We make small components and promotional gifts, and want a flying toy that our customers can brand and hand out.
The product is a palm-sized toy quadcopter with four propeller guards, and its 2.4 GHz remote.

1. Volume is 200,000 sets a year. Our benches have screwdrivers, soldering irons and hand presses, and no place to cure wet adhesive.
2. A set costs us at most USD 9, with the remote's cells and without packaging.
3. The finished aircraft fits in 100 x 100 x 35 mm and the remote in 135 x 85 x 60 mm, the pockets of our gift tray.
4. The aircraft weighs at most 25 g, and the whole set with cells at most 125 g.
5. One charge gives 0.08 h (4.8 minutes) of mixed flight.
6. The aircraft charges from our stock USB lead, which holds the charging electronics and ends in a 2.0 x 0.6 mm barrel plug. The remote runs on household cells.
7. Two thumbs control throttle, yaw, pitch and roll, and the throttle stays where it is put. There are also yaw trim left and right, a flip, and a rate control that can be found by touch. Radio range is 25 m.
8. It is flown indoors by beginners. At 1.5 m/s into a flat wall, no propeller may touch the wall and nothing may break. Nose and tail can be told apart in flight.
9. The remote takes a 30 N thumb on a stick at its stop and on any button. The aircraft takes an 18 N knock on its top.
10. EN 71-1 and EN IEC 62115 apply. Household cells are reached only with a tool, the fastener stays with its cover, and a cell put in backward does no harm.
11. The remote has a flat logo field of at least 15 x 10 mm.
12. The user can replace a propeller or a guard without opening the aircraft.

---

## What 25 grams and 100 mm allow

Hovering at 25 g takes 0.25 N, or 0.06 N a rotor. A toy that flips and recovers needs a good reserve above that, so I aim for an aircraft of about 20 g with twice its weight in thrust.

The tray sets the propeller. With 3.5 mm between neighbouring tips and a guard outside each, the width is twice the propeller diameter plus 14 mm. The limit of 100 mm would admit 42 mm propellers. At equal speed, torque grows with the fifth power of diameter, so 42 mm takes (42/36.5)^5 = 2 times the torque of 36.5 mm. I choose 36.5 mm on a 40 mm rotor square, which gives 87 mm over the guards.

## Four small motors, no gears

The cost aim rules out brushless motors, since each would need its own three-phase driver. Gears would add two parts and a bearing per rotor. A brushed coreless motor, 6 x 15 mm, drives each propeller directly through one transistor.

At 16,000 rpm per volt the motor gives 0.6 mN m per ampere above its idle 0.08 A. At its rated 0.8 A that is 0.6 x 0.72 = 0.43 mN m. I estimate that the propeller takes 0.41 mN m at 39,000 rpm on the sagging cell, so a 42 mm one would overload the motor. Thrust should then be 43 g in all, 2.1 times a 20 g aircraft and 1.7 times one at the limit. This needs a thrust stand. The motor's two sintered bushes carry the rotor.

The propellers are PA6, 0.45 to 0.5 mm thick over most of their outer half. Thinner blades would be more efficient, but I don't count on the mould filling them. Three flats in the bore grip the 0.8 mm shaft, and the propeller pulls off by hand. Two moulds, one for each hand, serve both colours: black in front and red behind, so the pilot sees which way it points.

## A cell under the board

At full throttle the motors take about 4 x 0.8 = 3.2 A. A 120 mAh pouch rated 30 C gives 3.6 A steadily, and 7.2 A in bursts against 4 x 1.6 = 6.4 A at the controller's limit. Mixed flight at an estimated 1.2 A lasts 0.85 x 0.12 / 1.2 = 0.085 h.

Side by side, cell and board would be at least 16 + 19.2 = 35.2 mm long and would block more of the air under the rotors. Height is easier to find, so they are stacked. The pouch lies crosswise in a box in the lower frame, held by film tape, with a foam pad on top. Between pad and board are 2 mm for low parts and swelling.

## Two shells that clamp everything

The aircraft's shells are ABS with walls of about 1 mm. Each motor is pushed into a pod of the lower frame, where crush ribs leave 5.88 mm for the 6 mm can. The canopy's collar shuts it in with 0.25 mm to spare, so the can carries no clamping load.

Four 1.4 x 5 mm screws from below, 16.3 mm from the middle, clamp the board's ears between frame and canopy. Four more from above, 36.3 mm out, pass through guard and canopy and bite in the frame. A guard therefore comes off with one screw while the shells stay shut, once its propeller is pulled.

Each motor's two 0.5 mm leads rise beside the inner leg of the pod. A 0.95 mm slot pinches the pair, and a lane takes it under the board's ear to a plug. The cell has two 0.8 mm leads a pole, in a bow that leaves slack to lift its plug.

## Guards that meet the wall first

Full rings of this radius, 22.9 mm, would collide on a 40 mm square. Moved apart they would still fit the tray at about 95 mm, but with 2.4 times the rod. An open arc is enough if it reaches more than 45 degrees to each side, because then a flat wall on either side meets it. Mine reaches 76 degrees. The rods stand 43.6 mm from the middle and the blade tips 38.3 mm.

At 20 g and 1.5 m/s the energy is 0.5 x 0.020 x 1.5² = 0.023 J. The guards are PA6, which bends further than ABS before it breaks.

## A remote around two thumbs

Two AA cells weigh about 46 g and two AAA about 23 g. The set comes to 111 g with AAA and would reach 134 g with AA, so AAA it is. They lie in the belly between the grips.

Moulded stick mechanisms would need their own tools and springs. I buy two potentiometer modules: one centres on both axes, the other has a friction pad on the throttle. The case stops each stick at 30 degrees, before the module's own 35. A 30 N thumb acts 21.1 mm from the pivot and the rim 14.4 mm from it, so the rim carries 30 x 21.1 / 14.4 = 44 N and the pivot 14 N. The stem sees 14 x 7.3 = 102 N mm on 4.85 mm³, about 21 MPa.

One board hangs from the top shell and carries sticks, four tactile switches, slide switch and lamp. Ribs in the bottom shell prop it under the sticks and between the buttons. The rate button has a dimple. Both radios use a wire of about 30 mm, a quarter wave at 2.4 GHz. It costs next to nothing.

The battery door hooks in with two tongues and closes with one M2 screw. The screw's thread is wider than the door's 1.7 mm hole and is driven through it once, so it stays captive. Ribs stand 0.4 mm beyond each plus contact and hold off the flat end of a reversed cell.

## Making 200,000 sets

At this volume every plastic piece is injection moulded. Openings face the way the mould opens, which saves slides and serves the cost aim. Contacts are stamped from 0.3 mm brass, and pad and tape are die-cut. Motors, stick modules, switches, connectors, cells and screws are bought.

## Order of assembly and service

The frame takes tape, cell, pad and motors, then the board and its plugs. The canopy and its four screws follow, then guards and propellers.

In the remote, the bottom shell gets a heat-set insert and the contacts. Board and buttons go into the top shell, and four screws close the case. Caps, slider, cells and door come last. Nothing needs wet adhesive.

## Check against the brief

1. Volume and benches: met by moulded and stamped parts with screws, presses, solder and tape.
2. Cost: not costed, so USD 9 a set isn't shown. Prices for bought parts, moulding and assembly have to be added up before release. Brushed direct drive, slide-free moulds and bought stick modules serve it.
3. Size: met by the remote, 121 x 76 x 50 mm. The aircraft is 87 x 87 x 29 mm as drawn, still to be checked with the guards that point 8 calls for.
4. Mass: about 20 g and 111 g by estimate; to be weighed.
5. Flight time: 0.085 h by estimate; to be tested.
6. Power: the remote's part is met with two AAA cells, and the aircraft has a jack for the stock plug. Whether the lead's voltage, current and polarity suit this 120 mAh cell is a question to the buyer, still open.
7. Controls: met. Range is to be tested.
8. Wall: a flat wall meets the guards 5.3 mm before the blades. Stopping within that takes 0.023 / 0.0053 = 4.3 N on average, and about twice that at the end, since the guards act as springs. How far they bend under that peak, and whether they break, has to be worked out and then tested. Finger protection is missed: between neighbouring guards 14 mm stays open, so a finger or a thin chair leg can reach a blade, and the rotors are open from above. A child could be cut, so before release the guards must be changed to keep fingers off the blades from the side, above and below. Width, height, weight, thrust and the flight time, which has only 6% to spare, then have to be worked out again. The model doesn't have this change yet: it still has the open guards. Colours show the nose.
9. Loads: the stem's 21 MPa, even doubled by the notch where its flats begin, stays below acetal's yield of about 60 MPa, but the stop's rim, the buttons and the canopy are to be tested. The ribs between the buttons are 1 mm thick and 14 mm tall, the part I trust least. Unless a buckling sum clears them for 30 N, they must become crosses like those under the sticks; the model still has single ribs.
10. Safety: missed as long as fingers can reach the blades (point 8). For the household cells, tool, captive screw and polarity ribs are there; both standards are to be tested. No diode backs up the ribs, so their 0.4 mm must be checked against the minus ends of several makes of cell. The aircraft has no stop button, so firmware cuts the motors at zero throttle and on loss of the link.
11. Logo: met. A print 15 mm wide has about 12 mm of height inside the raised bead.
12. Replacement: now by hand for a propeller and with one screw for a guard. The guard comes off only after its propeller, so one that also covers the blades from above could trap both; to be checked once the guards are changed.

design.py (build123d, millimetres) builds the pieces and their assembly, and ends with product, the parts list, where each made piece names the folder of its shop programs. Its other words: bodies: what moves as one, the first standing still; joins: how the copies of a body hold; joints: a tree, each at 0 in the pose drawn; holds_by: the pair that keeps a setting, or hand, or load; stops: copies that meet at the end of a range; cables: drawn only; order: each copy with the way it comes from, and how far; show: about six seconds of the product at work; yearly: how many are made in a year; spec: the ratings, loads, sizes and flows of such a product; turn: leaves its place by turning; drives: what moves each axis; balances: it walks, flies, swims or balances. Part 1 of 2:

FILE: design.py
"""Palm-sized toy quadcopter with four propeller guards, and its 2.4 GHz remote."""

import math
from bisect import bisect
from functools import cache
from itertools import accumulate

from build123d import *


# ---------------------------------------------------------------- aircraft: x to the nose, y to the left, z from the floor
CRAFT_AT, CRAFT_HEADING = (-78, 100), 211
ROTOR_SQUARE = 40
ARM = ROTOR_SQUARE / math.sqrt(2)
ARMS = {"front left": 45, "front right": -45, "rear right": -135, "rear left": 135}
SKIN = 1  # wall of both shells
SEAM = 12.5
DRAFT = 1

# Level outlines of the X. Each row: z, side waist, end waist, three (along the arm, half width) pairs, arm tip.
CANOPY_ROWS = [
    (12.5, 13.3, 13.0, 16.6, 3.6, 23.8, 2.3, 27.6, 5.4, 31.5),
    (13.6, 13.0, 12.7, 16.4, 3.4, 23.7, 2.2, 27.5, 5.1, 31.1),
    (14.7, 11.7, 11.9, 15.8, 2.7, 23.0, 1.8, 27.2, 3.7, 30.0),
    (15.5, 10.2, 11.1, 14.2, 2.0, 20.5, 1.2, 24.5, 0.8, 26.0),
    (16.3, 8.7, 10.3, 10.8, 2.3, 13.4, 1.4, 15.2, 0.8, 16.0),
    (17.4, 7.1, 9.3, 8.2, 2.7, 9.2, 1.6, 9.8, 0.9, 10.0),
    (18.6, 5.0, 7.5, 5.9, 2.3, 6.3, 1.4, 6.5, 0.7, 6.6),
    (19.5, 2.6, 4.4, 3.3, 1.4, 3.4, 0.8, 3.5, 0.4, 3.5),
    (19.7, 0.8, 1.2, 0.95, 0.4, 1.0, 0.25, 1.0, 0.1, 1.0),
]
CANOPY_ROOM_ROWS = [
    (11.8, 12.5, 12.2, 16.3, 2.8, 23.8, 1.45, 27.6, 4.0, 30.2),
    (13.1, 12.2, 11.9, 16.1, 2.6, 23.7, 1.35, 27.4, 3.7, 29.8),
    (13.9, 11.1, 11.2, 15.6, 2.1, 22.9, 1.2, 26.9, 2.7, 28.9),
    (14.6, 9.8, 10.5, 14.0, 1.7, 20.4, 0.9, 24.3, 0.6, 25.6),
    (15.4, 8.3, 9.7, 10.5, 2.0, 13.1, 1.2, 14.9, 0.7, 15.6),
    (16.5, 6.7, 8.8, 7.8, 2.5, 8.8, 1.5, 9.4, 0.8, 9.6),
    (17.7, 4.7, 7.1, 5.6, 2.2, 6.0, 1.3, 6.2, 0.7, 6.3),
    (18.6, 2.4, 4.1, 3.1, 1.3, 3.2, 0.8, 3.3, 0.4, 3.3),
    (18.8, 0.7, 1.1, 0.85, 0.4, 0.9, 0.25, 0.9, 0.1, 0.9),
]
HUMP_END, HUMP_ROOT, HUMP_W, HUMP_TOP, HUMP_ROUND = -12.6, -5, 6.8, 17.3, 1.8
PORT_X, PORT_W, PORT_TOP = -12.8, 4.7, 15.9  # opening in the tail, out of which the charging socket stands
POD_R, COLLAR_R, SHOULDER_Z, COLLAR_HOLE = 4.6, 4.1, 15.3, 4.2
TIP_SCREW, TIP_W, TAB_T = 8, 4.9, 1.6  # the guard's screw stands so far outside the shaft
TIP_BOSS_D, TIP_BOSS_TOP, TIP_PLAY = 2.9, 14.4, 0.1  # it bites in a boss of the frame, which stands in a socket of the canopy
KEEL = [(12, 7.4), (24.5, 10.4)]  # underside of the arms: (distance from the middle, z)
BOX_L, BOX_W, BOX_FLOOR, BOX_TOP, BOX_CORNER, BOX_WALL = 19.8, 26, 1.2, 9.2, 1.8, 1.2  # the cell lies across the aircraft
SLOT_TOP, LEG_W, LEDGE_HOLE = 10, 2.2, 3.4
VENT_L, VENT_W, VENT_PITCH = 10, 1.4, 7.6
LAMP_X, TAIL_LAMP_Y, LAMP_WINDOW = 10.9, -5.6, 1.4  # windows under the nose and tail lamps

MOTOR_D, MOTOR_L, MOTOR_SHAFT, MOTOR_E, MOTOR_CAP = 6, 15, 0.8, 4.5, 0.6
MOTOR_FOOT = 2.9
MOTOR_FACE = MOTOR_FOOT + MOTOR_L
COLLAR_PLAY, COLLAR_SEAT = 0.15, MOTOR_FACE + 0.25  # the collar shuts the motor in without bearing on it
COLLAR_TOP = COLLAR_SEAT + SKIN
BUSH_L, BUSH_Z = 1.2, (-0.7, -10.5)
SEAT_PLAY, RIB_D, RIB_BITE = 0.05, 0.6, 0.1  # plastic seats are clear of their part and grip it by crush ribs; sizes on each side
CAN_BITE, CAN_EASE = 0.06, 0.04  # a pod's ribs bite most at the ledge, where the legs spring, and ease off toward the stiff ring
LEAD_D, LEAD_ALONG, LEAD_SIDE = 0.5, -2.95, 1.6  # the motor leads rise on both sides of the inner leg
CLIP_R, CLIP_SIDE, CLIP_T, CLIP_W, CLIP_SLOT, CLIP_FLOOR = 20.3, 0.7, 0.9, 4.4, 0.95, 10.9  # a slotted rib in each arm pinches the pair
LANE_SIDE, LANE_ANGLE, LANE_FLOOR = 1.6, 18, 10.6  # the pair passes the screw in a lane under the board's ear
LANE_HANDS = (1, -1, 1, -1)  # each lane lies toward the aircraft's flank

PROP_D, HUB_D, HUB_FOOT, HUB_TOP, BLADE_Z = 36.5, 3.3, 18.9, 26, 22.9
HUB_BITE, HUB_FLATS = 0.05, 3  # flats in the bore crush on the shaft and spare the hub's wall
# Radius, chord, blade angle, thickness. The outer blade is as thin as the mould fills
BLADE_ROWS = [(1, 1.7, 30, 0.9), (3, 2.3, 29, 0.7), (6, 3.3, 25, 0.55), (9, 4, 21, 0.5), (12, 4.3, 18, 0.46), (15, 3.9, 16, 0.45), (17, 2.9, 15, 0.42), (17.9, 1.8, 15, 0.35), (PROP_D / 2, 0.7, 15, 0.25)]
BLADE_CAMBER, BLADE_EDGE = 0.06, 0.2  # rise of the mean line as a share of the chord; thickness of the trailing edge
BLADE_FORM = [(1, 0), (0.88, 0.85), (0.7, 1), (0.3, 1), (0.08, 1)]  # share of the chord from the nose, share of the thickness over that of the trailing edge

GUARD_R, GUARD_ROD, GUARD_TIP, GUARD_BALL, GUARD_KNUCKLE, GUARD_Z = 22.9, 1.5, 1.1, 2.3, 2, 20.6
GUARD_HALF, GUARD_LEVEL, GUARD_RISE = 76, 26, 7.4  # the arc is level to 26 degrees, then rises and tapers to the balls
RING_R, RING_HALF, PLATE_END, PLATE_SWEEP, PLATE_T = 5.3, 128, 10.3, 0.9, 1
STRUT_AT, STRUT_ANGLE, STRUT_W, STRUT_H, STRUT_KNEE, STRUT_NECK = (2, 3.6), 14, 1.3, 1.5, 16.3, 18.4

SMALL_D, SMALL_L = 1.4, 5  # tapping screws of the aircraft
SMALL_PILOT, SMALL_CLEAR = 1.1, 1.6
BODY_SCREW_R, BODY_SCREW_Z, BOSS_D, SPIGOT_D, POST_D = 16.3, 10, 4.8, 2.8, 3.9
FLIGHT_L, FLIGHT_W, FLIGHT_T, FLIGHT_Z, EAR_W, EAR_HOLE = 22.8, 19.2, 0.8, 11.4, 5.2, 3.1
FLIGHT_TOP = FLIGHT_Z + FLIGHT_T
# Pouch 651620, with its protection board beyond one end. The box leaves 0.6 at each side, 0.5 at the foot and 0.9 at the board
LIPO_T, LIPO_W, LIPO_L, LIPO_END, LIPO_Y = 6.5, 16, 20, 2, 1.2
TAPE_T, TAPE_SIZE, PAD_T, PAD_SIZE, PAD_CORNER = 0.2, (10, 8), 0.5, (LIPO_W, LIPO_L), 1  # 0.75 stays free between the pad and the board's lowest parts, for swelling
LIPO_Z = BOX_FLOOR + SKIN + TAPE_T
SOCKET_SIDE, SOCKET_BACK, SOCKET_FRONT, SOCKET_H, SOCKET_PITCH, SOCKET_LEAD_Z = 1.5, -2, 2.5, 1.55, 1.2, 1.1  # Molex Pico-EZmate; the sides count from the outer contacts
PLUG_L, PLUG_SIDE, PLUG_Z = 3.5, 0.9, 0.3
MOTOR_SOCKET_R, CELL_SOCKET_Y, CELL_WAYS = 9.5, -5.8, 4
CHARGE_X, CHARGE_L, CHARGE_W, CHARGE_H, CHARGE_BORE, CHARGE_PIN = -14, 6, 4.2, 3.4, 2.1, 0.6  # jack for a 2.0 x 0.6 barrel plug, whose grip stays outside
CHARGE_TABS = (4.2, 2.3)  # its two solder tabs, from the mouth and from the middle
MINI_X, MINI_L, MINI_W, MINI_H, MINI_TRAVEL = -10.6, 6.7, 2.5, 1.4, 1.5  # power switch under the tail

# ---------------------------------------------------------------- remote: x to the right, y away from the pilot
CASE_SEAM, PANEL_Z, BELLY_Z = 17, 30, 4
SIDE_WALL, CASE_WALL, LIP_T, LIP_H, LIP_PLAY, SEAM_GAP = 2, 1.6, 0.95, 1.6, 0.2, 0.2
# Right halves of the outlines, from the middle of the near side round to the middle of the far side.
CASE_LINE = [(0, -35), (20, -36), (37, -37.3), (47, -37.4), (54, -34.6), (58.6, -28.8), (60.3, -19), (59.3, -5), (56, 9), (51, 22), (44.5, 31.6), (35, 36.6), (18, 38.2), (0, 38.5)]
SHOULDER_LINE = [(0, -32.6, 28), (20, -33.5, 27.6), (36.5, -35.6, 26), (46.6, -36.5, 24.8), (53.5, -34, 24.4), (58, -28.5, 24.4), (59.7, -19, 24.6), (58.6, -5.1, 25), (55.2, 8.8, 25.4), (50.2, 21.6, 25.8), (43.8, 30.9, 26.4),
                 (34.7, 35.6, 27), (18, 37, 27.5), (0, 37.2, 27.7)]
PANEL_LINE = [(0, -27.6), (19, -27.6), (34, -27.5), (43, -26.7), (48.6, -23.8), (51.6, -19), (52.7, -12.5), (52.3, -3), (50.2, 8), (46.6, 19), (41, 27.3), (32, 31.3), (17, 32.3), (0, 32.6)]
GROOVE_IN, GROOVE_W, GROOVE_DEEP = 0.5, 0.7, 0.4
BELLY_ROWS = [(0, 17), (0.3, 9), (0.5, 3.6), (1.3, 1.1), (3, 0.2), (5, 0)]  # (inset, z) down the bottom shell
BELLY_ROOM_ROWS = [(2.1, 19.5), (2.35, 9), (2.5, 4.3), (2.8, 2.5), (3.9, 1.8), (5.4, 1.6)]
GRIP_IN, GRIP_OUT = 32.5, 41  # the grips swell out of the belly between these
LABEL_NEAR, LABEL_WAIST, LABEL_FAR, LABEL_BOW, LABEL_CORNER = (6.8, 11.1), (9.3, 17.4), (14.5, 24.8), (11.9, 27.6), 0.9
BEAD_W, BEAD_H = 0.9, 0.4  # a raised bead frames the label field

STICK_X, STICK_Y, THROTTLE_BACK = 28.5, 9.8, 6
STICK_RANGE, MODULE_RANGE = 30, 35  # the well's rim stops the cap's neck before the module reaches its own limit
WELL_R, WELL_STEP, WELL_ROUND, WELL_OPENING, WELL_CORNER = 17, (15.3, 33.2), 1.2, 18.9, 5.5
WELL_CONE = [(12.6, 36.3), (8.6, 39.6)]
REMOTE_T, REMOTE_TOP, REMOTE_L, REMOTE_W = 1.6, 21.5, 82, 47  # the board
REMOTE_Z = REMOTE_TOP - REMOTE_T
PIVOT_H, CAGE_W, CAGE_H, STEM_D, STEM_FLATS, STEM_SHOULDER, STEM_H = 6.3, 13, 9.6, 4, 3, 6.3, 11.9  # stick module, 18.2 high
STICK_LEGS = [(x, y) for x in (-6.2, 6.2) for y in (-5.4, 5.4)]
POT_PINS = [(8, y) for y in (-2.5, 0, 2.5)] + [(x, -8) for x in (-2.5, 0, 2.5)]
LEG_HOLE, PIN_HOLE = 1.3, 1
DOME_R, DOME_WALL, DOME_SKIRT = 12, 1.1, 72
DOME_FLOOR, SLEEVE_BORE, NECK_CORE = 7.3, 5.6, 2.6  # the cap's neck runs down through the dome on to the stem; heights from the pivot
CAP_R, CAP_NECK, CAP_RIM, CAP_TOP, CAP_CROWN, CAP_RIBS, CAP_DOTS = 7.4, 5.3, 18.8, 21.6, 3.9, 24, 12

BUTTON_XS, BUTTON_Y = (-23.7, -12.7, 12.7, 23.7), -17.3
BUTTON_D, BUTTON_TOP, BUTTON_HOLE, FLANGE_D, FLANGE_Z, FLANGE_T = 6.7, 32.2, 7.2, 8.6, 26.9, 1
PLUNGER_PLAY = 0.25  # a button floats on its switch and is guided by the panel
TACT_W, TACT_BODY, TACT_H, TACT_D, TACT_PITCH, TACT_TRAVEL = 6, 3.5, 9.5, 3.5, (6.5, 4.5), 0.25
SLIDER_Y, SLIDER_L, SLIDER_W, SLIDER_Z, SLIDER_TOP, SLIDER_RIB = -7.8, 11.6, 7.4, 29.4, 32.4, (2, 1.8)
RECESS_L, RECESS_W, RECESS_Z = 16, 8.2, 29.2
SWITCH_L, SWITCH_W, SWITCH_H, LEVER, SWITCH_TRAVEL = 8.6, 4.4, 4.5, (2, 1.5, 4), 2
FORK_WALL, FORK_PLAY = 1, 0.3  # the slot's ends stop the slider just past the switch's own travel
FORK_BITE = 0.04  # of the ribs that grip the switch's lever, on each side
SWITCH_PINS, SWITCH_LEGS, SWITCH_HOLES = (-2, 0, 2), (-4.1, 4.1), (0.9, 1.5)
LED_Y, LED_D, LED_PITCH, LED_HOLE = 6, 3, 2.54, 0.9
REMOTE_SOCKET_Y = 16.5
BUZZER_Y, SOUND_HOLE, SOUND_RING, SOUND_HOLES = -18, 2, 3.4, 6  # the buzzer hangs under the board, over a ring of holes

SCREW_D, SCREW_PILOT, SCREW_CLEAR, CASE_SCREW_L, BOARD_SCREW_L, CASE_BOSS_D = 2, 1.6, 2.3, 8, 6, 4.2
CASE_SCREWS, CASE_JOINT, HEAD_BORE = [(-48, -23), (48, -23), (-29, 29.5), (29, 29.5)], 19.5, 4.4
BOARD_SCREWS, BOARD_PROPS = [(-36, -13), (36, -13), (-8, 19.5), (8, 19.5)], [(-18.2, -21), (18.2, -21)]
STICK_PROP_X, STICK_PROP_L, PROP_RIB = 32.5, 5, 1  # a cross of ribs carries the board under each stick
AAA_D, AAA_L, AAA_Y, AAA_Z = 10.3, 44.3, 5.4, 10.9  # IEC R03
BAY_L, BAY_W, BAY_ROOF, BAY_WALL = 49.5, 21.8, 16.3, 1.3
DOOR_T, DOOR_LAP, DOOR_PLAY, DOOR_SCREW_Y, DOOR_EAR, TONGUE_X, TONGUE_W = 1.5, 1.6, 0.25, 16.8, 7.4, 12, 5
CUP_D, CUP_DEEP, TONGUE_PLAY = 6.2, 1.8, 0.2  # the door's screw is sunk in a cup
# Captive M2 screw: its thread is driven once through the door's narrow hole, and its neck then slides there
DOOR_SCREW_L, DOOR_THREAD_L, DOOR_NECK, DOOR_HOLE, DOOR_PITCH = 8, 3, 1.4, 1.7, 0.4
INSERT_D, INSERT_L, INSERT_Z, INSERT_BOSS_D = 3, 4, 10.5, 6  # heat-set insert M2; under it the thread has room to come free
DOOR_LIP, NAIL_Y, NAIL_L, NAIL_W, NAIL_DEEP = 1.2, 22.6, 8, 3, 2.3  # a scoop lets a nail under the door's lip
DOOR_L, DOOR_W, DOOR_TOP = BAY_L + 2 * DOOR_LAP, BAY_W + 2 * DOOR_LAP, BELLY_Z + DOOR_T
STRIP_T, CONTACT_W, CONTACT_FOOT, BRIDGE_H, TAB_W, TAB_TOP = 0.3, 4.2, 5.8, 1.8, 3, 18.8  # cell contacts
PIP_D, PIP_H, BARB, BARB_FOOT, BARB_L = 1.4, 0.5, 0.2, 16.8, 0.7  # a pip meets the cell's plus pole or centres a spring; barbs bite in the bay's roof
POLE_GAP, POLE_PROUD, POLE_FOOT = 4.6, 0.4, 8.1  # ribs beside each plus pip pass the 3.8 pole of IEC R03 and hold off a flat minus end
SIGN_X, SIGN_L, SIGN_W, SIGN_DEEP = 18, 4, 1, 0.3  # plus and minus sunk in the bay's roof
SPRING_WIRE, SPRING_D, SPRING_COILS, SPRING_FREE = 0.35, 4, 4, 8.5  # 2.5 to 3.6 N on cells of 43.3 to 44.5, within their 4.3 minus pole
SPRING_FITTED = BAY_L - 2 * STRIP_T - PIP_H - AAA_L
WIRE_D = 0.8
FLIGHT_AERIAL, REMOTE_AERIAL, AERIAL_HOLE = (7.6, 0), (15, 15), 0.6  # where the two wire aerials are soldered


# ---------------------------------------------------------------- shapes that several pieces use
def swung(along, across, angle):
    c, s = math.cos(math.radians(angle)), math.sin(math.radians(angle))
    return along * c - across * s, along * s + across * c


def lean(height, angle=DRAFT):
    return abs(height) * math.tan(math.radians(angle))


def blend(a, b, share):
    return tuple(blend(u, v, share) if isinstance(u, (tuple, list)) else u + (v - u) * share for u, v in zip(a, b))


def eased(rows, count=18, first=1):
    """Rows with their corners rounded, at even steps: a loft through uneven sections bulges. first: how much more a row's first number counts."""
    def numbers(row):
        flat = [n for item in row for n in (item if isinstance(item, tuple) else (item,))]
        return [first * flat[0], *flat[1:]]

    for _ in range(4):
        rows = [rows[0], *[blend(a, b, share) for a, b in zip(rows, rows[1:]) for share in (0.25, 0.75)][1:-1], rows[-1]]
    run = [0, *accumulate(math.dist(numbers(a), numbers(b)) for a, b in zip(rows, rows[1:]))]
    steps = [(bisect(run, s := run[-1] * k / (count - 1)) - 1, s) for k in range(1, count - 1)]
    return [rows[0], *[blend(rows[i], rows[i + 1], (s - run[i]) / (run[i + 1] - run[i])) for i, s in steps], rows[-1]]


def turned(*profile):
    """A ring or disc about z from its (radius, z) corners."""
    return Solid.revolve(Face(Wire.make_polygon([(r, 0, z) for r, z in profile])), 360, Axis.Z)


def round_off(profile, corners, radius):
    """Rounds those corners of the sketch in hand."""
    fillet([v for v in profile.vertices() if any(math.dist((v.X, v.Y), corner) < 0.001 for corner in corners)], radius)


def peg(d, root, tip, draft=DRAFT):
    """A round boss or core pin along z, d across at its tip and wider at its root."""
    return turned((0, root), (d / 2 + lean(tip - root, draft), root), (d / 2, tip), (0, tip))


def pad(length, width, root, tip, corner=0.0, draft=DRAFT):
    """A rectangular boss or pocket along z, of that size at its tip and wider at its root."""
    rims = []
    for z, more in ((root, lean(tip - root, draft)), (tip, 0)):
        rim = Wire.make_rect(length + 2 * more, width + 2 * more)
        rims.append(Pos(0, 0, z) * (rim.fillet_2d(corner + more, rim.vertices()) if corner else rim))
    return Solid.make_loft(rims, ruled=True)


def brick(x0, x1, y0, y1, z0, z1):
    return Pos(x0, y0, z0) * Solid.make_box(x1 - x0, y1 - y0, z1 - z0)


def crush_rib(face, root, tip, bite=RIB_BITE, ease=0.0):
    """A round rib along z on the wall of a seat, whose part has its face at x = face. The part comes in over the pointed tip, where the bite is less by ease."""
    point = math.copysign(RIB_D, tip - root)
    return Pos(face - bite + RIB_D / 2, 0, 0) * turned((0, root), (RIB_D / 2, root), (RIB_D / 2 - ease, tip - point), (0.05, tip), (0, tip))


def on_arms(along):
    """A place on each arm, with x pointing outward."""
    return [Rot(0, 0, angle) * Pos(along, 0, 0) for angle in ARMS.values()]


def star(z, side, end, r1, w1, r2, w2, r3, w3, tip):
    """One level outline of the aircraft's X."""
    def flank(waist):
        d = waist / math.sqrt(2)
        run = min(0.42 * (d - w1), 0.36 * (r1 - d))
        return [(d, d), (d + run, d - run), (r1, w1), (r2, w2), (r3, w3)]

    quarter = [swung(r, -w, 45) for r, w in flank(end)] + [swung(tip, 0, 45)] + [swung(r, w, 45) for r, w in flank(side)[::-1]]
    knots = [0, 0, 0, *range(len(quarter) - 2), *[len(quarter) - 3] * 3]
    return Wire([Edge.make_bspline([(sx * x, sy * y, z) for x, y in quarter[::sx * sy]], knots, 3) for sx, sy in ((1, 1), (-1, 1), (-1, -1), (1, -1))])


def canopy_body(depth):
    """The canopy's outside (depth 0), the room in it (1), or a skin between them."""
    return Solid.make_loft([star(*row) for row in eased(blend(CANOPY_ROWS, CANOPY_ROOM_ROWS, depth), 30, 12)])


def hump_body(wall, foot=SEAM):
    with BuildPart() as hump:
        add(Pos((HUMP_END + HUMP_ROOT) / 2, 0, 0) * pad(HUMP_ROOT - HUMP_END - 2 * wall, HUMP_W - 2 * wall, foot, HUMP_TOP - wall, draft=1.5))
        fillet([edge for edge in hump.edges() if edge.center().Z > foot + 0.1], HUMP_ROUND - wall * 1.4)
    return hump.part


def tray_body(wall, top=SEAM):
    """The hollow arms of the lower frame, or the room in them."""
    def rim(z):
        inset = wall + lean(SEAM - z, 2)
        _, side, end, r1, w1, r2, w2, r3, w3, tip = CANOPY_ROWS[0]
        return star(z, side - inset, end - inset, r1 - inset / 4, w1 - inset, r2, w2 - inset, r3, w3 - inset, tip - inset)

    (r0, z0), (r1, z1) = KEEL
    return Solid.make_loft([rim(z0 - 1), rim(top)], ruled=True) & turned((0, z0 + wall), (r0, z0 + wall), (r1, z1 + wall), (ARM + 4, z1 + wall), (ARM + 4, top + 1), (0, top + 1))


def box_body(depth, top):
    """The cell's box from outside (depth 0), the room in it (1), or a skin between them."""
    wall, floor = BOX_WALL * depth, BOX_FLOOR + SKIN * depth
    with BuildPart() as box:
        taper = 2 * lean(BOX_TOP - floor)
        add(pad(BOX_L - 2 * wall - taper, BOX_W - 2 * wall - taper, top, floor, BOX_CORNER - wall))
        fillet(box.edges().group_by(Axis.Z)[0], 1 - 0.8 * depth)
    return box.part


# ---------------------------------------------------------------- aircraft, made pieces
def pod_body():
    """A motor pod: a ring, four legs with slots between them, and a ledge under the can."""
    with BuildPart() as pod:
        add(peg(2 * POD_R - 0.6, SEAM, 0, 1.4))
        fillet(pod.edges().group_by(Axis.Z)[0], 0.6)
        with BuildSketch(Plane.XY.offset(-1)):
            with GridLocations(10 + LEG_W, 10 + LEG_W, 2, 2):
                Rectangle(10, 10)
        extrude(amount=SLOT_TOP + 1, taper=0.8, mode=Mode.SUBTRACT)
        add(peg(MOTOR_D - 0.6, -1, MOTOR_FOOT + 0.5), mode=Mode.SUBTRACT)
        add((peg(MOTOR_D, MOTOR_FOOT - SKIN, MOTOR_FOOT, 0) - peg(LEDGE_HOLE, 0, SLOT_TOP, 0)) & brick(-0.9, 4, -4, 4, 0, 4))
        with BuildSketch(Plane.XY.offset(SEAM - TAB_T)):
            with Locations((TIP_SCREW / 2, 0)):
                SlotCenterToCenter(TIP_SCREW, TIP_W)
        extrude(amount=TAB_T)
        add(brick(-POD_R - 1, 0, -LEAD_SIDE - 0.15, LEAD_SIDE + 0.15, KEEL[1][1] + SKIN + 0.1, SEAM + 1), mode=Mode.SUBTRACT)  # way for the leads
    return pod.part


def motor_bore():
    """The can's seat with its lead-in, and the notches in which the leads rise."""
    r = MOTOR_D / 2 + SEAT_PLAY
    seat = turned((0, MOTOR_FOOT), (r, MOTOR_FOOT), (r + 0.09, SEAM - 0.3), (r + 0.3, SEAM), (r + 0.3, SEAM + 1), (0, SEAM + 1))
    return seat.fuse(*[Pos(LEAD_ALONG, side * LEAD_SIDE, 0) * peg(LEAD_D + 0.4, SEAM + 1, SLOT_TOP - 0.3) for side in (-1, 1)])


def lead_clip(hand):
    """A rib across the arm. Its slot points along the lane, and opens in a lead-in."""
    half, top = CLIP_SLOT / 2, SEAM - 0.2
    mouth = [(half, CLIP_FLOOR), (half + 0.02, top - 0.4), (half + 0.3, top), (half + 0.3, SEAM)]
    slot = Face(Wire.make_polygon([(-CLIP_T, y, z) for y, z in (*mouth, *[(-y, z) for y, z in mouth[::-1]])]))
    return pad(CLIP_T, CLIP_W, CLIP_FLOOR - 0.9, top) - Pos(0, hand * CLIP_SIDE, 0) * Rot(0, 0, -hand * LANE_ANGLE) * Solid.extrude(slot, (2 * CLIP_T, 0, 0))


def board_boss(hand):
    """Seat and spigot for an ear of the board. One side is stepped down for the motor's leads."""
    lane = Rot(0, 0, -hand * LANE_ANGLE) * Pos(0, hand * (LANE_SIDE + 1), 0) * pad(BOSS_D + 1, 2, SEAM, LANE_FLOOR)
    return peg(BOSS_D, KEEL[0][1] + 1.1, FLIGHT_Z) - lane + peg(SPIGOT_D, FLIGHT_Z, FLIGHT_TOP - 0.2, 3)


def tip_boss(play=0.0):
    """The frame's boss for the guard's screw, or with play the canopy's socket for it."""
    r, lead_in = TIP_BOSS_D / 2 + play, 0.05 if play else 0.3
    return turned((0, SEAM - 0.5), (r + 0.06, SEAM - 0.5), (r, TIP_BOSS_TOP - lead_in), (r - lead_in, TIP_BOSS_TOP), (0, TIP_BOSS_TOP))


def lever_notch():
    """In the tail, for the switch lever and the charging socket above it"""
    return Pos(PORT_X, 0, 0) * pad(3, PORT_W, SEAM + 1, FLIGHT_Z - MINI_H)


def vents():
    return [Pos(0, side * VENT_PITCH, 0) * pad(VENT_L, VENT_W, BOX_FLOOR - 1, BOX_FLOOR + SKIN + 0.3, 0.6, 3) for side in (-1, 1)]


@cache
def make_lower_frame():
    with BuildPart() as frame:
        add(tray_body(0))
        add(box_body(0, BOX_TOP))
        add(tray_body(SKIN, SEAM + 1), mode=Mode.SUBTRACT)
        with Locations(*on_arms(ARM)):
            add(pod_body())
        for arm, hand in zip(on_arms(0), LANE_HANDS):
            add(arm * Pos(BODY_SCREW_R, 0, 0) * board_boss(hand), clean=False)
            add(arm * Pos(CLIP_R, 0, 0) * lead_clip(hand), clean=False)
        with Locations(*on_arms(BODY_SCREW_R)):
            add(peg(2 * SMALL_D + 0.1, KEEL[0][1] - 1, BODY_SCREW_Z) + peg(SMALL_CLEAR - 0.1, BODY_SCREW_Z, SEAM, 0), clean=False, mode=Mode.SUBTRACT)
        add(box_body(1, SEAM + 1), mode=Mode.SUBTRACT)
        with Locations(*on_arms(ARM)):
            add(motor_bore(), mode=Mode.SUBTRACT)
            with PolarLocations(0, 4):  # one rib up each leg
                add(crush_rib(MOTOR_D / 2, MOTOR_FOOT, SLOT_TOP + 1, CAN_BITE, CAN_EASE))
        with Locations(*on_arms(ARM + TIP_SCREW)):
            add(tip_boss())
            add(peg(SMALL_PILOT, SEAM - TAB_T - 1, TIP_BOSS_TOP + 1, 0), mode=Mode.SUBTRACT)
        add(vents(), mode=Mode.SUBTRACT)
        with Locations((LAMP_X, 0), (-LAMP_X, TAIL_LAMP_Y)):
            add(peg(LAMP_WINDOW, KEEL[0][1] - 1, KEEL[0][1] + 1.5, 0), mode=Mode.SUBTRACT)
        add(lever_notch(), mode=Mode.SUBTRACT)
    return frame.part


def tail_port():
    return Pos(PORT_X, 0, 0) * pad(3.6, PORT_W, SEAM - 1, PORT_TOP, draft=0.6)


def collar_body():
    """The end of a canopy arm: the collar over the motor, on its round shoulder, and the seat for the guard."""
    waist, neck, crown = (POD_R - 0.04, SHOULDER_Z - 1.1), (COLLAR_R + 0.05, SHOULDER_Z - 0.1), (COLLAR_R - 0.02, COLLAR_TOP)
    with BuildPart() as collar:
        with BuildSketch(Plane.XZ) as profile:
            with BuildLine():
                Polyline(neck, crown, (0, COLLAR_TOP), (0, SEAM), (POD_R, SEAM), waist)
                TangentArc(waist, neck, tangent=(-0.04, SHOULDER_Z - 1.1 - SEAM))
            make_face()
            round_off(profile, [crown], 0.7)
        revolve(axis=Axis.Z)
        with BuildSketch(Plane.XY.offset(SEAM)):
            with Locations((TIP_SCREW / 2, 0)):
                SlotCenterToCenter(TIP_SCREW, TIP_W)
        extrude(amount=SHOULDER_Z - SEAM, taper=DRAFT)
    return collar.part


@cache
def make_canopy():
    r = MOTOR_D / 2 + COLLAR_PLAY
    with BuildPart() as canopy:
        add(canopy_body(0))
        add(hump_body(0))
        with Locations(*on_arms(ARM)):
            add(collar_body())
        add(canopy_body(1), mode=Mode.SUBTRACT)
        add(hump_body(SKIN, SEAM - 1), mode=Mode.SUBTRACT)
        add(tail_port(), mode=Mode.SUBTRACT)
        with Locations(*on_arms(ARM)):
            add(turned((0, SEAM - 1), (POD_R - SKIN, SEAM - 1), (POD_R - SKIN - 0.1, SHOULDER_Z - SKIN - 0.2), (r + 0.03, SHOULDER_Z - SKIN + 0.3), (r, COLLAR_SEAT), (COLLAR_HOLE / 2, COLLAR_SEAT),
                       (COLLAR_HOLE / 2 + 0.05, COLLAR_TOP + 1), (0, COLLAR_TOP + 1)), mode=Mode.SUBTRACT)
        with Locations(*on_arms(ARM + TIP_SCREW)):  # the screw passes freely, and clamps the canopy between guard and frame
            add(tip_boss(TIP_PLAY), mode=Mode.SUBTRACT)
            add(peg(SMALL_CLEAR, SEAM, SHOULDER_Z + 1, 0), mode=Mode.SUBTRACT)
        with Locations(*on_arms(BODY_SCREW_R)):  # posts that clamp the board, their roots buried in the sloping wall
            add(peg(POST_D, HUMP_TOP, FLIGHT_TOP) & Pos(-BODY_SCREW_R, 0, 0) * Rot(0, 0, -45) * canopy_body(0.6))
            add(peg(SMALL_PILOT, FLIGHT_TOP - 1, BODY_SCREW_Z + SMALL_L + 0.4, 0), mode=Mode.SUBTRACT)
    return canopy.part


def guard_share(angle):
    """How far a place on the arc lies from its level middle toward the ball."""
    return max(abs(angle) - GUARD_LEVEL, 0) / (GUARD_HALF - GUARD_LEVEL)


def guard_height(angle):
    return GUARD_Z + GUARD_RISE * guard_share(angle) ** 2


def strut_plane(side):
    """The upright plane of one strut: x runs along it, y is the height."""
    way = swung(1, 0, side * STRUT_ANGLE)
    return Plane(origin=(STRUT_AT[0], side * STRUT_AT[1], 0), x_dir=(*way, 0), z_dir=(way[1], -way[0], 0))


@cache
def make_guard():
    along = swung(*STRUT_AT, -STRUT_ANGLE)
    reach = math.sqrt(GUARD_R ** 2 - along[1] ** 2) - along[0]
    low, high = GUARD_Z - GUARD_ROD / 2 + 0.08, GUARD_Z + GUARD_ROD / 2 - 0.08
    corner, bore = PLATE_END + PLATE_SWEEP, COLLAR_R + 0.2
    edge = STRUT_AT[1] + (corner - STRUT_AT[0]) * math.tan(math.radians(STRUT_ANGLE))
    with BuildPart() as guard:
        angles = [GUARD_HALF * k / 8 for k in range(-8, 9)]
        points = [(*swung(GUARD_R, 0, a), guard_height(a)) for a in angles]
        arc = Edge.make_spline(points)
        for angle, point in zip(angles, points):
            heading = arc % arc.param_at_point(point)
            with BuildSketch(Plane(point, x_dir=Vector(0, 0, 1) - heading * heading.Z, z_dir=heading)):
                Circle((GUARD_ROD + (GUARD_TIP - GUARD_ROD) * guard_share(angle)) / 2)
        loft()
        with Locations(*[Location(Plane(arc @ end, x_dir=(0, 0, 1), z_dir=swung(1, 0, side * GUARD_HALF) + (0,))) for end, side in ((0, -1), (1, 1))]):
            Sphere(GUARD_BALL / 2)
        with BuildSketch(Plane.XY.offset(SHOULDER_Z)):  # open ring round the collar, and the plate for the screw
            with BuildLine():
                Polyline((corner, -edge), (STRUT_AT[0], -STRUT_AT[1]), STRUT_AT, (corner, edge))
                ThreePointArc((corner, edge), (PLATE_END, 0), (corner, -edge))
            make_face()
            SlotArc(Edge.make_circle((RING_R + bore) / 2, start_angle=-RING_HALF, end_angle=RING_HALF), RING_R - bore)
        extrude(amount=PLATE_T)
        for side in (-1, 1):
            with BuildSketch(strut_plane(side)) as strut:
                Polygon((0, SHOULDER_Z), (STRUT_KNEE + 0.5, SHOULDER_Z), (STRUT_NECK + 0.5, low), (reach, low), (reach, high), (STRUT_NECK - 0.5, high), (STRUT_KNEE - 0.5, SHOULDER_Z + STRUT_H), (0, SHOULDER_Z + STRUT_H), align=None)
                fillet([v for v in strut.vertices() if STRUT_KNEE - 1 < v.X < STRUT_NECK + 1], 0.6)
            extrude(amount=STRUT_W / 2, both=True)
            with Locations(strut_plane(side).location * Pos(reach, GUARD_Z)):
                Sphere(GUARD_KNUCKLE / 2, rotation=(0, 0, 180))
        add(peg(2 * bore, SHOULDER_Z - 1, SHOULDER_Z + 2, 0), mode=Mode.SUBTRACT)
        add(Pos(TIP_SCREW, 0, 0) * peg(SMALL_CLEAR, SHOULDER_Z - 1, SHOULDER_Z + 2, 0), mode=Mode.SUBTRACT)
    return guard.part


def blade_spot(share, lift, chord, angle, hand):
    """(y, z) of a place that lies a share of the chord behind the nose, and lift over the mean line. hand is 1 for anticlockwise."""
    y, z = swung((0.5 - share) * chord, 4 * BLADE_CAMBER * chord * share * (1 - share) + lift, angle)
    return hand * y, BLADE_Z + z


def blade_section(radius, chord, angle, thick, hand):
    """A thin arched section: a round nose, which is the higher edge, a hollow underside and a fine trailing edge."""
    back = [(share, (BLADE_EDGE + full * (thick - BLADE_EDGE)) / 2) for share, full in BLADE_FORM] + [(0, 0.3 * thick)]
    poles = [(radius, *blade_spot(share, lift, chord, angle, hand)) for share, lift in (*back, *[(share, -lift) for share, lift in back[::-1]])]
    knots = [0, 0, 0, *range(len(poles) - 2), *[len(poles) - 3] * 3]
    return Wire([Edge.make_bspline(poles, knots, 3), Edge.make_line(poles[-1], poles[0])])


def propeller(hand):
    r, nose, bore = HUB_D / 2, HUB_D / 2 - 0.03, MOTOR_SHAFT / 2 + SEAT_PLAY
    flat, floor = MOTOR_SHAFT / 2 - HUB_BITE, MOTOR_FACE + MOTOR_E
    with BuildPart() as prop:
        with BuildSketch(Plane.YZ):
            with BuildLine():
                Polyline((0, HUB_TOP), (0, HUB_FOOT), (r - 0.08, HUB_FOOT), (r, BLADE_Z), (nose, HUB_TOP - nose))
                CenterArc((0, HUB_TOP - nose), nose, 0, 90)
            make_face()
        revolve(axis=Axis.Z)
        with PolarLocations(0, 2):
            add(Solid.make_loft([blade_section(*row, hand) for row in BLADE_ROWS]))
        add(turned((0, HUB_FOOT), (bore + 0.25, HUB_FOOT), (bore, HUB_FOOT + 0.3), (bore, floor), (0, floor)), mode=Mode.SUBTRACT)
        land = Face(Wire.make_polygon([(x, -bore, z) for x, z in ((bore + 0.05, HUB_FOOT + 0.3), (flat, HUB_FOOT + 0.6), (flat, floor), (bore + 0.05, floor))]))
        with PolarLocations(0, HUB_FLATS, 30):
            add(Solid.extrude(land, (0, 2 * bore, 0)))
    return prop.part


@cache
def make_propeller_clockwise():
    return propeller(-1)


@cache
def make_propeller_anticlockwise():
    return propeller(1)


def flight_outline():
    with BuildSketch() as outline:
        Rectangle(FLIGHT_L, FLIGHT_W)
        for angle in (45, -45):
            SlotCenterToCenter(2 * BODY_SCREW_R, EAR_W, rotation=angle)
        fillet([v for v in outline.vertices() if math.hypot(v.X, v.Y) < BODY_SCREW_R - 1], 1)
    return outline.sketch


def make_flight_board():
    with BuildPart() as board:
        extrude(flight_outline(), amount=FLIGHT_T, dir=(0, 0, 1))
        with Locations(*on_arms(BODY_SCREW_R)):
            Hole(EAR_HOLE / 2)
        with Locations(FLIGHT_AERIAL):
            Hole(AERIAL_HOLE / 2)
    return board.part


def make_cell_pad():
    """Foam, sticky underneath, that covers the whole pouch toward the board."""
    with BuildPart() as foam:
        with BuildSketch():
            RectangleRounded(*PAD_SIZE, PAD_CORNER)
        extrude(amount=PAD_T)
    return foam.part


def make_cell_tape():
    """A small patch of double-sided film holds the cell; a push through the vents peels it off."""
    with BuildPart() as film:
        with BuildSketch():
            RectangleRounded(*TAPE_SIZE, PAD_CORNER)
        extrude(amount=TAPE_T)
    return film.part


# ---------------------------------------------------------------- aircraft, bought pieces
def make_motor_can():
    """Drawn steel can with the tube that carries magnet and bushes; the front face lies on z = 0."""
    r, foot = MOTOR_D / 2, MOTOR_CAP - MOTOR_L
    with BuildPart() as can:
        add(turned((r, foot), (r, -0.3), (r - 0.3, 0), (1.1, 0), (1.1, 0.5), (0.65, 0.5), (0.65, BUSH_Z[1]), (0.85, BUSH_Z[1]), (0.85, -0.4), (r - 0.25, -0.4), (r - 0.25, foot)))
    return can.part


def make_motor_magnet():
    with BuildPart() as magnet:
        add(turned((0.85, BUSH_Z[1]), (2.2, BUSH_Z[1]), (2.2, -1), (0.85, -1)))
    return magnet.part


def make_motor_bush():
    with BuildPart() as bush:
        add(turned((MOTOR_SHAFT / 2 + 0.02, 0), (0.65, 0), (0.65, BUSH_L), (MOTOR_SHAFT / 2 + 0.02, BUSH_L)))
    return bush.part


def make_motor_cap():
    """Rear cap with the thrust seat and two brushes."""
    r, rim = MOTOR_D / 2, MOTOR_CAP - MOTOR_L
    with BuildPart() as cap:
        add(turned((0, -MOTOR_L), (r - 0.05, -MOTOR_L), (r - 0.05, rim), (r - 0.25, rim), (r - 0.25, -12.4), (2.1, -12.4), (2.1, -14), (0, -14)))
        with Locations((0.8, 0.9, -13), (-0.8, -0.9, -13)):
            Box(0.14, 2.6, 0.6)
    return cap.part


def make_motor_shaft():
    with BuildPart() as shaft:
        add(peg(MOTOR_SHAFT, -14, MOTOR_E, 0))
        chamfer(shaft.edges().filter_by(GeomType.CIRCLE), 0.1)
    return shaft.part


def make_motor_winding():
    """Hollow winding on its commutator."""
    with BuildPart() as winding:
        add(turned((MOTOR_SHAFT / 2, -13.5), (0.7, -13.5), (0.7, -11.9), (2.62, -11.9), (2.62, -1.2), (2.33, -1.2), (2.33, -11), (MOTOR_SHAFT / 2, -11)))
    return winding.part


def make_lithium_cell():
    with BuildPart() as cell:
        add(brick(-LIPO_W / 2, LIPO_W / 2, -LIPO_L / 2, LIPO_L / 2, 0, LIPO_T))
        fillet(cell.edges().filter_by(Axis.Y), 1.5)
    return cell.part


def make_cell_protection():
    with BuildPart() as end:
        add(brick(1 - LIPO_W / 2, LIPO_W / 2 - 1, -LIPO_L / 2 - LIPO_END, -LIPO_L / 2, 0.6, LIPO_T - 0.6))
        fillet(end.faces().sort_by(Axis.Y)[0].edges(), 0.4)
    return end.part


def low_socket(ways):
    """The plug is pressed in from above; the leads leave toward +x."""
    outer = (ways - 1) * SOCKET_PITCH / 2
    with BuildPart() as socket:
        add(brick(SOCKET_BACK, SOCKET_FRONT, -outer - SOCKET_SIDE, outer + SOCKET_SIDE, 0, SOCKET_H))
        add(brick(SOCKET_FRONT - 0.4 - PLUG_L, SOCKET_FRONT - 0.4, -outer - PLUG_SIDE, outer + PLUG_SIDE, PLUG_Z, 2), mode=Mode.SUBTRACT)
        add(brick(0, 3, -outer - 0.5, outer + 0.5, SOCKET_LEAD_Z - WIRE_D / 2 - 0.05, 2), mode=Mode.SUBTRACT)
    return socket.part


def low_plug(ways):
    outer = (ways - 1) * SOCKET_PITCH / 2
    with BuildPart() as plug:
        add(brick(SOCKET_FRONT - 0.4 - PLUG_L, SOCKET_FRONT - 0.4, -outer - PLUG_SIDE - 0.01, outer + PLUG_SIDE + 0.01, PLUG_Z, SOCKET_H + 0.1))
        add(brick(0, SOCKET_FRONT, -outer - 0.45, outer + 0.45, SOCKET_LEAD_Z - WIRE_D / 2, SOCKET_H + 0.1))  # the nose keys it
    return plug.part


def make_board_socket():
    return low_socket(2)


def make_lead_plug():
    return low_plug(2)


def make_cell_socket():
    return low_socket(CELL_WAYS)


def make_cell_plug():
    return low_plug(CELL_WAYS)


def make_charging_socket():
    """Barrel jack with its mouth on x = 0. It is soldered on the surface, so no pin points at the cell."""
    tab_x, tab_y = CHARGE_TABS
    with BuildPart() as socket:
        add(brick(0, CHARGE_L, -CHARGE_W / 2, CHARGE_W / 2, 0, CHARGE_H))
        fillet(socket.edges().filter_by(Axis.X).group_by(Axis.Z)[-1], 0.8)
        with Locations(Plane.YZ.location * Pos(0, CHARGE_H / 2)):
            add(turned((0, 0), (CHARGE_BORE / 2 + 0.3, 0), (CHARGE_BORE / 2, 0.3), (CHARGE_BORE / 2, CHARGE_L - 1), (0, CHARGE_L - 1)), mode=Mode.SUBTRACT)
            add(peg(CHARGE_PIN, CHARGE_L - 1, 1, 0))
        add(brick(tab_x - 0.7, tab_x + 0.7, -tab_y - 0.4, tab_y + 0.4, 0, 0.2))
        add(brick(CHARGE_L - 0.4, CHARGE_L + 0.6, -0.3, 0.3, 0, 0.2))
    return socket.part


def make_mini_switch_body():
    with BuildPart() as body:
        add(brick(-MINI_W / 2, MINI_W / 2, -MINI_L / 2, MINI_L / 2, -MINI_H, 0))
        add(brick(-MINI_W / 2, 0, -0.65 - MINI_TRAVEL / 2, 0.65 + MINI_TRAVEL / 2, 0.2 - MINI_H, -0.2), mode=Mode.SUBTRACT)
    return body.part


def make_mini_switch_lever():
    with BuildPart() as lever:
        add(brick(-3.4, -0.05, -0.65, 0.65, 0.25 - MINI_H, -0.25))
    return lever.part


def pan_screw(d, *shank):
    """Pan head with a cross recess, on a shank of (radius, z) corners; the head bears on z = 0."""
    head, high = 0.95 * d, 0.83 * d
    with BuildPart() as screw:
        add(turned(*shank, (head, 0), (head, 0.5 * high), (0.85 * head, 0.82 * high), (0.6 * head, high), (0, high)))
        with Locations((0, 0, high)):
            for angle in (0, 90):
                Box(d, 0.22 * d, high, rotation=(0, 0, angle), mode=Mode.SUBTRACT)
    return screw.part


def tapping_screw(d, length):
    return pan_screw(d, (0, -length), (0.1 * d, -length), (d / 2, 0.8 * d - length), (d / 2, 0))


def make_small_screw():
    return tapping_screw(SMALL_D, SMALL_L)


def make_case_screw():
    return tapping_screw(SCREW_D, CASE_SCREW_L)


def make_board_screw():
    return tapping_screw(SCREW_D, BOARD_SCREW_L)


def make_door_screw():
    r, neck, tip, shoulder = SCREW_D / 2, DOOR_NECK / 2, -DOOR_SCREW_L, DOOR_THREAD_L - DOOR_SCREW_L
    return pan_screw(SCREW_D, (0, tip), (r - 0.25, tip), (r, tip + 0.25), (r, shoulder), (neck, shoulder), (neck, 0))


def make_door_insert():
    with BuildPart() as insert:
        add(turned((SCREW_D / 2, 0), (INSERT_D / 2, 0), (INSERT_D / 2, -INSERT_L), (SCREW_D / 2, -INSERT_L)))
    return insert.part


# ---------------------------------------------------------------- remote, made pieces
def level(line, z, inset=0.0):
    """Half an outline moved inward by inset, at height z; points with a height of their own are raised by z."""
    around = [(-line[1][0], line[1][1]), *line, (-line[-2][0], line[-2][1])]
    points = []
    for before, p, after in zip(around, around[1:], around[2:]):
        way = (Vector(p[0] - before[0], p[1] - before[1]).normalized() + Vector(after[0] - p[0], after[1] - p[1]).normalized()).normalized()
        points.append((p[0] - inset * way.Y, p[1] + inset * way.X, z + (p[2] if len(p) > 2 else 0)))
    return points


def ring(half):
    """The closed, symmetric outline through half of its points."""
    run = [0, *accumulate(math.dist(a, b) for a, b in zip(CASE_LINE, CASE_LINE[1:]))]
    right = Edge.make_spline(half, tangents=[(1, 0, 0), (-1, 0, 0)], parameters=run, scale=False)
    left = Edge.make_spline([(-x, y, z) for x, y, z in half[::-1]], tangents=[(-1, 0, 0), (1, 0, 0)], parameters=[run[-1] - s for s in run[::-1]], scale=False)
    return Wire([right, left])


def slab(line, inset, z0, z1):
    return Solid.extrude(Face(ring(level(line, z0, inset))), (0, 0, z1 - z0))


def top_body(depth):
    """The top shell's outside (depth 0), the room in it (1), or a skin between them."""
    rim = level(CASE_LINE, CASE_SEAM + SEAM_GAP - depth, SIDE_WALL * depth)
    waist = level(CASE_LINE, 21.5, 0.25 + SIDE_WALL * depth)
    shoulder = level(SHOULDER_LINE, -1.1 * depth, 1.5 * depth)
    panel = level(PANEL_LINE, PANEL_Z - CASE_WALL * depth, 0.2 * depth)
    brow = [(x, y, z + 0.25 * (p[2] - z)) for (x, y, z), p in zip(blend(shoulder, panel, 0.35), panel)]
    return Solid.make_loft([ring(half) for half in eased([rim, waist, shoulder, brow, panel])])


def well_body(depth):
    """A raised stick well, or the room in it: a round-edged plinth, a ledge, and a dome."""
    t, (r, z), (middle, top) = CASE_WALL * depth, WELL_STEP, WELL_CONE
    foot, brim = PANEL_Z - 1 - t, (WELL_R - 0.2 - t, z - 0.8 * t)
    with BuildPart() as well:
        with BuildSketch(Plane.XZ) as profile:
            with BuildLine():
                Polyline((top[0] - 0.6 * t, top[1] - 0.8 * t), (0, top[1] - 0.8 * t), (0, foot), (WELL_R + 0.1 - t, foot), brim, (r - 0.7 * t, z - 0.8 * t))
                ThreePointArc((r - 0.7 * t, z - 0.8 * t), (middle[0] - 0.7 * t, middle[1] - 0.7 * t), (top[0] - 0.6 * t, top[1] - 0.8 * t))
            make_face()
            round_off(profile, [brim], WELL_ROUND - 0.4 * t)
        revolve(axis=Axis.Z)
    return well.part


def label_bead():
    (x0, y0), (x1, y1), (x2, y2), (near, far) = LABEL_NEAR, LABEL_WAIST, LABEL_FAR, LABEL_BOW
    with BuildSketch() as field:
        with BuildLine():
            ThreePointArc((-x0, y0), (0, near), (x0, y0))
            ThreePointArc((x0, y0), (x1, y1), (x2, y2))
            ThreePointArc((x2, y2), (0, far), (-x2, y2))
            ThreePointArc((-x2, y2), (-x1, y1), (-x0, y0))
        make_face()
        fillet(field.vertices(), LABEL_CORNER)
    line = Pos(0, 0, PANEL_Z + BEAD_H - BEAD_W / 2) * field.wire()
    with BuildPart() as bead:
        with BuildSketch(Plane(line @ 0, x_dir=(0, 0, -1), z_dir=line % 0)):
            Circle(BEAD_W / 2)
        sweep(path=line)
    return bead.part


def slider_slot():
    return Pos(0, SLIDER_Y, 0) * pad(LEVER[0] + SWITCH_TRAVEL + 2 * (FORK_WALL + FORK_PLAY), LEVER[1] + 2 * (FORK_WALL + FORK_PLAY), RECESS_Z + 1, RECESS_Z - 2.5)

@cache
def make_top_shell():
    ceiling, sticks = PANEL_Z - CASE_WALL, [(-STICK_X, STICK_Y), (STICK_X, STICK_Y)]
    with BuildPart() as shell:
        add(top_body(0))
        add(slab(PANEL_LINE, GROOVE_IN, PANEL_Z - GROOVE_DEEP, PANEL_Z + 1) - slab(PANEL_LINE, GROOVE_IN + GROOVE_W, PANEL_Z - 1, PANEL_Z + 2), mode=Mode.SUBTRACT)
        with Locations(*sticks):
            add(well_body(0))
        add(top_body(1), mode=Mode.SUBTRACT)
        add(slab(CASE_LINE, LIP_T, CASE_SEAM - 1, CASE_SEAM + LIP_H), mode=Mode.SUBTRACT)  # rebate for the lip
        with Locations(*sticks):
            add(well_body(1), mode=Mode.SUBTRACT)
            add(pad(WELL_OPENING, WELL_OPENING, WELL_CONE[1][1] + 1, WELL_STEP[1] + 1, WELL_CORNER), mode=Mode.SUBTRACT)
        add(label_bead())
        with Locations((0, SLIDER_Y)):
            add(pad(RECESS_L + 2.4, RECESS_W + 2.4, ceiling + 0.5, RECESS_Z - CASE_WALL + 0.2, 1, 10))
            add(pad(RECESS_L, RECESS_W, PANEL_Z + 1, RECESS_Z, 0.5, 3), mode=Mode.SUBTRACT)
        add(slider_slot(), mode=Mode.SUBTRACT)
        with Locations(*[(x, BUTTON_Y) for x in BUTTON_XS]):
            add(turned((0, ceiling - 1), (BUTTON_HOLE / 2 + 0.3, ceiling - 1), (BUTTON_HOLE / 2 + 0.3, ceiling), (BUTTON_HOLE / 2, ceiling + 0.4), (BUTTON_HOLE / 2, PANEL_Z - 0.3), (BUTTON_HOLE / 2 + 0.6, PANEL_Z + 0.2), (0, PANEL_Z + 0.2)), mode=Mode.SUBTRACT)
        add(Pos(0, LED_Y, 0) * peg(LED_D + 0.2, ceiling - 1, PANEL_Z + 1), mode=Mode.SUBTRACT)
        for places, foot, root in ((CASE_SCREWS, CASE_JOINT, ceiling + 0.3), (BOARD_SCREWS, REMOTE_TOP, ceiling + 0.3)):  # screw bosses
            with Locations(*places):
                add(peg(CASE_BOSS_D, root, foot, 0.6))
                add(peg(SCREW_PILOT - 0.1, foot - 0.1, ceiling - 0.4, 0.55), mode=Mode.SUBTRACT)
    return shell.part


def bottom_body(depth):
    """The bottom shell's outside (depth 0), the room in it (1), or a skin between them: a tub less the hollow between the grips."""
    t = CASE_WALL * depth
    tub = Solid.make_loft([ring(level(CASE_LINE, z, inset)) for inset, z in eased(blend(BELLY_ROWS, BELLY_ROOM_ROWS, depth))])
    inner, outer = GRIP_IN + 0.5 * t, GRIP_OUT + 0.5 * t
    with BuildPart() as hollow:
        with BuildSketch(Plane.XZ):
            with BuildLine():
                Line((0, BELLY_Z + t), (inner, BELLY_Z + t))
                Spline((inner, BELLY_Z + t), (outer, t - 0.2), tangents=((1, 0), (1, -0.25)))
                Polyline((outer, t - 0.2), (outer, -2), (0, -2), (0, BELLY_Z + t))
            make_face()
            mirror(about=Plane.YZ)
        extrude(amount=50, both=True)
    return tub - hollow.part


def door_outline(more):
    with BuildSketch() as outline:
        RectangleRounded(DOOR_L + 2 * more, DOOR_W + 2 * more, 1.5 + more)
        with Locations((0, DOOR_SCREW_Y + DOOR_LIP - DOOR_EAR / 2)):
            SlotCenterToCenter(DOOR_EAR, DOOR_EAR + 2 * more, rotation=90)
    return outline.sketch


def nail_scoop(wall=0.0):
    """The scoop at the door's lip, or the swelling behind it."""
    return Pos(0, NAIL_Y, 0) * pad(NAIL_L + 2 * wall, NAIL_W + 2 * wall, BELLY_Z + (0.5 if wall > 1 else -0.5), BELLY_Z + NAIL_DEEP + wall, 1.2 + wall, 10)


def pole_rib():
    """It hangs from the bay's roof on the end wall at x = 0, and starts with a ramp for the cell."""
    reach = STRIP_T + PIP_H + POLE_PROUD
    with BuildPart() as rib:
        add(pad(2 * reach, PROP_RIB, BAY_ROOF + 0.3, POLE_FOOT, draft=0.6))
        chamfer(rib.edges().group_by(Axis.Z)[0].sort_by(Axis.X)[-1], 0.9)
    return rib.part


def tongue_windows():
    """For each tongue of the door: the notch in the bay's wall, and the pocket over the floor behind it."""
    floor, hinge, half = BELLY_Z + CASE_WALL, -DOOR_W / 2, TONGUE_W / 2 + 0.3
    return [(brick(x - half, x + half, hinge, hinge + 2, BELLY_Z, floor + 1.9), brick(x - half, x + half, hinge - 2, hinge, floor, floor + 1.9)) for x in (-TONGUE_X, TONGUE_X)]


def contact_places():
    """The plus and minus contacts at one end of the bay, and the bridge at the other; each has its pips toward +x."""
    return Pos(-BAY_L / 2, AAA_Y, 0), Pos(-BAY_L / 2, -AAA_Y, 0), Pos(BAY_L / 2, 0, 0) * Rot(0, 0, 180)


@cache
def make_bottom_shell():
    floor, cup = BELLY_Z + CASE_WALL, DOOR_TOP + CUP_DEEP
    with BuildPart() as shell:
        add(bottom_body(0))
        add(slab(CASE_LINE, LIP_T + LIP_PLAY, CASE_SEAM - 1, CASE_SEAM + LIP_H - SEAM_GAP))  # the shells bear on their bosses, not on the lip
        add(bottom_body(1), mode=Mode.SUBTRACT)
        for x, y in CASE_SCREWS:  # sunk screw tubes
            foot = floor - 0.5 if abs(x) < GRIP_IN else CASE_WALL - 0.5
            with Locations((x, y)):
                add(peg(HEAD_BORE + 2.4, foot, CASE_JOINT, 0.6))
                add(peg(HEAD_BORE, -1, CASE_JOINT - CASE_WALL, 0.6), mode=Mode.SUBTRACT)
                add(peg(SCREW_CLEAR, CASE_JOINT - 2, CASE_JOINT + 1, 0), mode=Mode.SUBTRACT)
        with Locations(*BOARD_PROPS):  # ribs that prop the board under the buttons
            add(pad(PROP_RIB, 3, floor - 0.5, REMOTE_Z, draft=0.6))
        with Locations((-STICK_PROP_X, STICK_Y), (STICK_PROP_X, STICK_Y)):
            with PolarLocations(0, 2, angular_range=180):
                add(pad(PROP_RIB, STICK_PROP_L, floor - 1, REMOTE_Z, draft=0.6))
        with Locations((0, BUZZER_Y - 1.5)):
            with Locations((0, 0), *[swung(SOUND_RING, 0, 360 * k / SOUND_HOLES) for k in range(SOUND_HOLES)]):
                add(peg(SOUND_HOLE, BELLY_Z - 1, floor + 1), mode=Mode.SUBTRACT)
        # Bay for two IEC R03 (AAA) cells
        extrude(Pos(0, 0, floor - 0.5) * door_outline(1.4), amount=DOOR_T + 0.3, dir=(0, 0, 1))
        add(pad(BAY_L + 2 * BAY_WALL, BAY_W + 2 * BAY_WALL, floor, BAY_ROOF + BAY_WALL, 1.5, 0.6))
        add(Pos(0, DOOR_SCREW_Y, 0) * (peg(CUP_D + 3, floor, cup + BAY_WALL, 6) + peg(INSERT_BOSS_D, cup, INSERT_Z + INSERT_L)))
        add(nail_scoop(BAY_WALL))
        extrude(Pos(0, 0, BELLY_Z - 1) * door_outline(0), amount=DOOR_T + 1, dir=(0, 0, 1), mode=Mode.SUBTRACT)
        add(pad(BAY_L, BAY_W, BELLY_Z, BAY_ROOF, 0.4, 0.6), mode=Mode.SUBTRACT)
        add(nail_scoop(), mode=Mode.SUBTRACT)
        with Locations((0, DOOR_SCREW_Y)):
            add(peg(CUP_D + 2 * DOOR_PLAY, DOOR_TOP - 0.5, cup, 6) + peg(SCREW_CLEAR, cup, INSERT_Z), mode=Mode.SUBTRACT)
            add(peg(INSERT_D, INSERT_Z + INSERT_L + 1, INSERT_Z, 0), mode=Mode.SUBTRACT)
        with PolarLocations(0, 2):  # for each cell: two ribs and a plus at one end, a minus at the other
            with Locations(*[(-BAY_L / 2, AAA_Y + side * (POLE_GAP + PROP_RIB) / 2) for side in (-1, 1)]):
                add(pole_rib())
            with Locations((-SIGN_X, AAA_Y, BAY_ROOF), (SIGN_X, AAA_Y, BAY_ROOF)):
                Box(SIGN_W, SIGN_L, 2 * SIGN_DEEP, mode=Mode.SUBTRACT)
            with Locations((-SIGN_X, AAA_Y, BAY_ROOF)):
                Box(SIGN_L, SIGN_W, 2 * SIGN_DEEP, mode=Mode.SUBTRACT)
        for window in tongue_windows():
            add(window, mode=Mode.SUBTRACT)
        with PolarLocations(0, 2), Locations(*contact_places()[:2]):
            add(brick(0, STRIP_T + 2 * SEAT_PLAY, -TAB_W / 2 - SEAT_PLAY, TAB_W / 2 + SEAT_PLAY, BAY_ROOF - 0.5, TAB_TOP), mode=Mode.SUBTRACT)
    return shell.part


def make_battery_door():
    hinge, under = -DOOR_W / 2, BELLY_Z + CASE_WALL + TONGUE_PLAY
    with BuildPart() as door:
        extrude(Pos(0, 0, BELLY_Z) * door_outline(-DOOR_PLAY), amount=DOOR_T, dir=(0, 0, 1))
        with BuildSketch(Plane.YZ.offset(-TONGUE_X), Plane.YZ.offset(TONGUE_X)):
            Polygon((hinge + 1.7, DOOR_TOP), (hinge + 1.6, under + 1.05), (hinge - 1.5, under + 1.05), (hinge - 1.5, under + 0.2), (hinge - 1, under), (hinge + DOOR_PLAY, under), (hinge + DOOR_PLAY, DOOR_TOP), align=None)
        extrude(amount=TONGUE_W / 2, both=True)
        with Locations((0, DOOR_SCREW_Y, 0)):
            add(peg(CUP_D, DOOR_TOP, DOOR_TOP + CUP_DEEP, 6))
            add(peg(HEAD_BORE - 0.2, BELLY_Z - 1, BELLY_Z + CUP_DEEP), mode=Mode.SUBTRACT)
            Hole(DOOR_HOLE / 2)
    return door.part


def stem_room(top):
    """The flatted stem with its play."""
    return peg(STEM_D + SEAT_PLAY, 0, top, 0) & brick(-STEM_D, STEM_D, -STEM_FLATS / 2 - SEAT_PLAY, STEM_FLATS / 2 + SEAT_PLAY, 0, top)
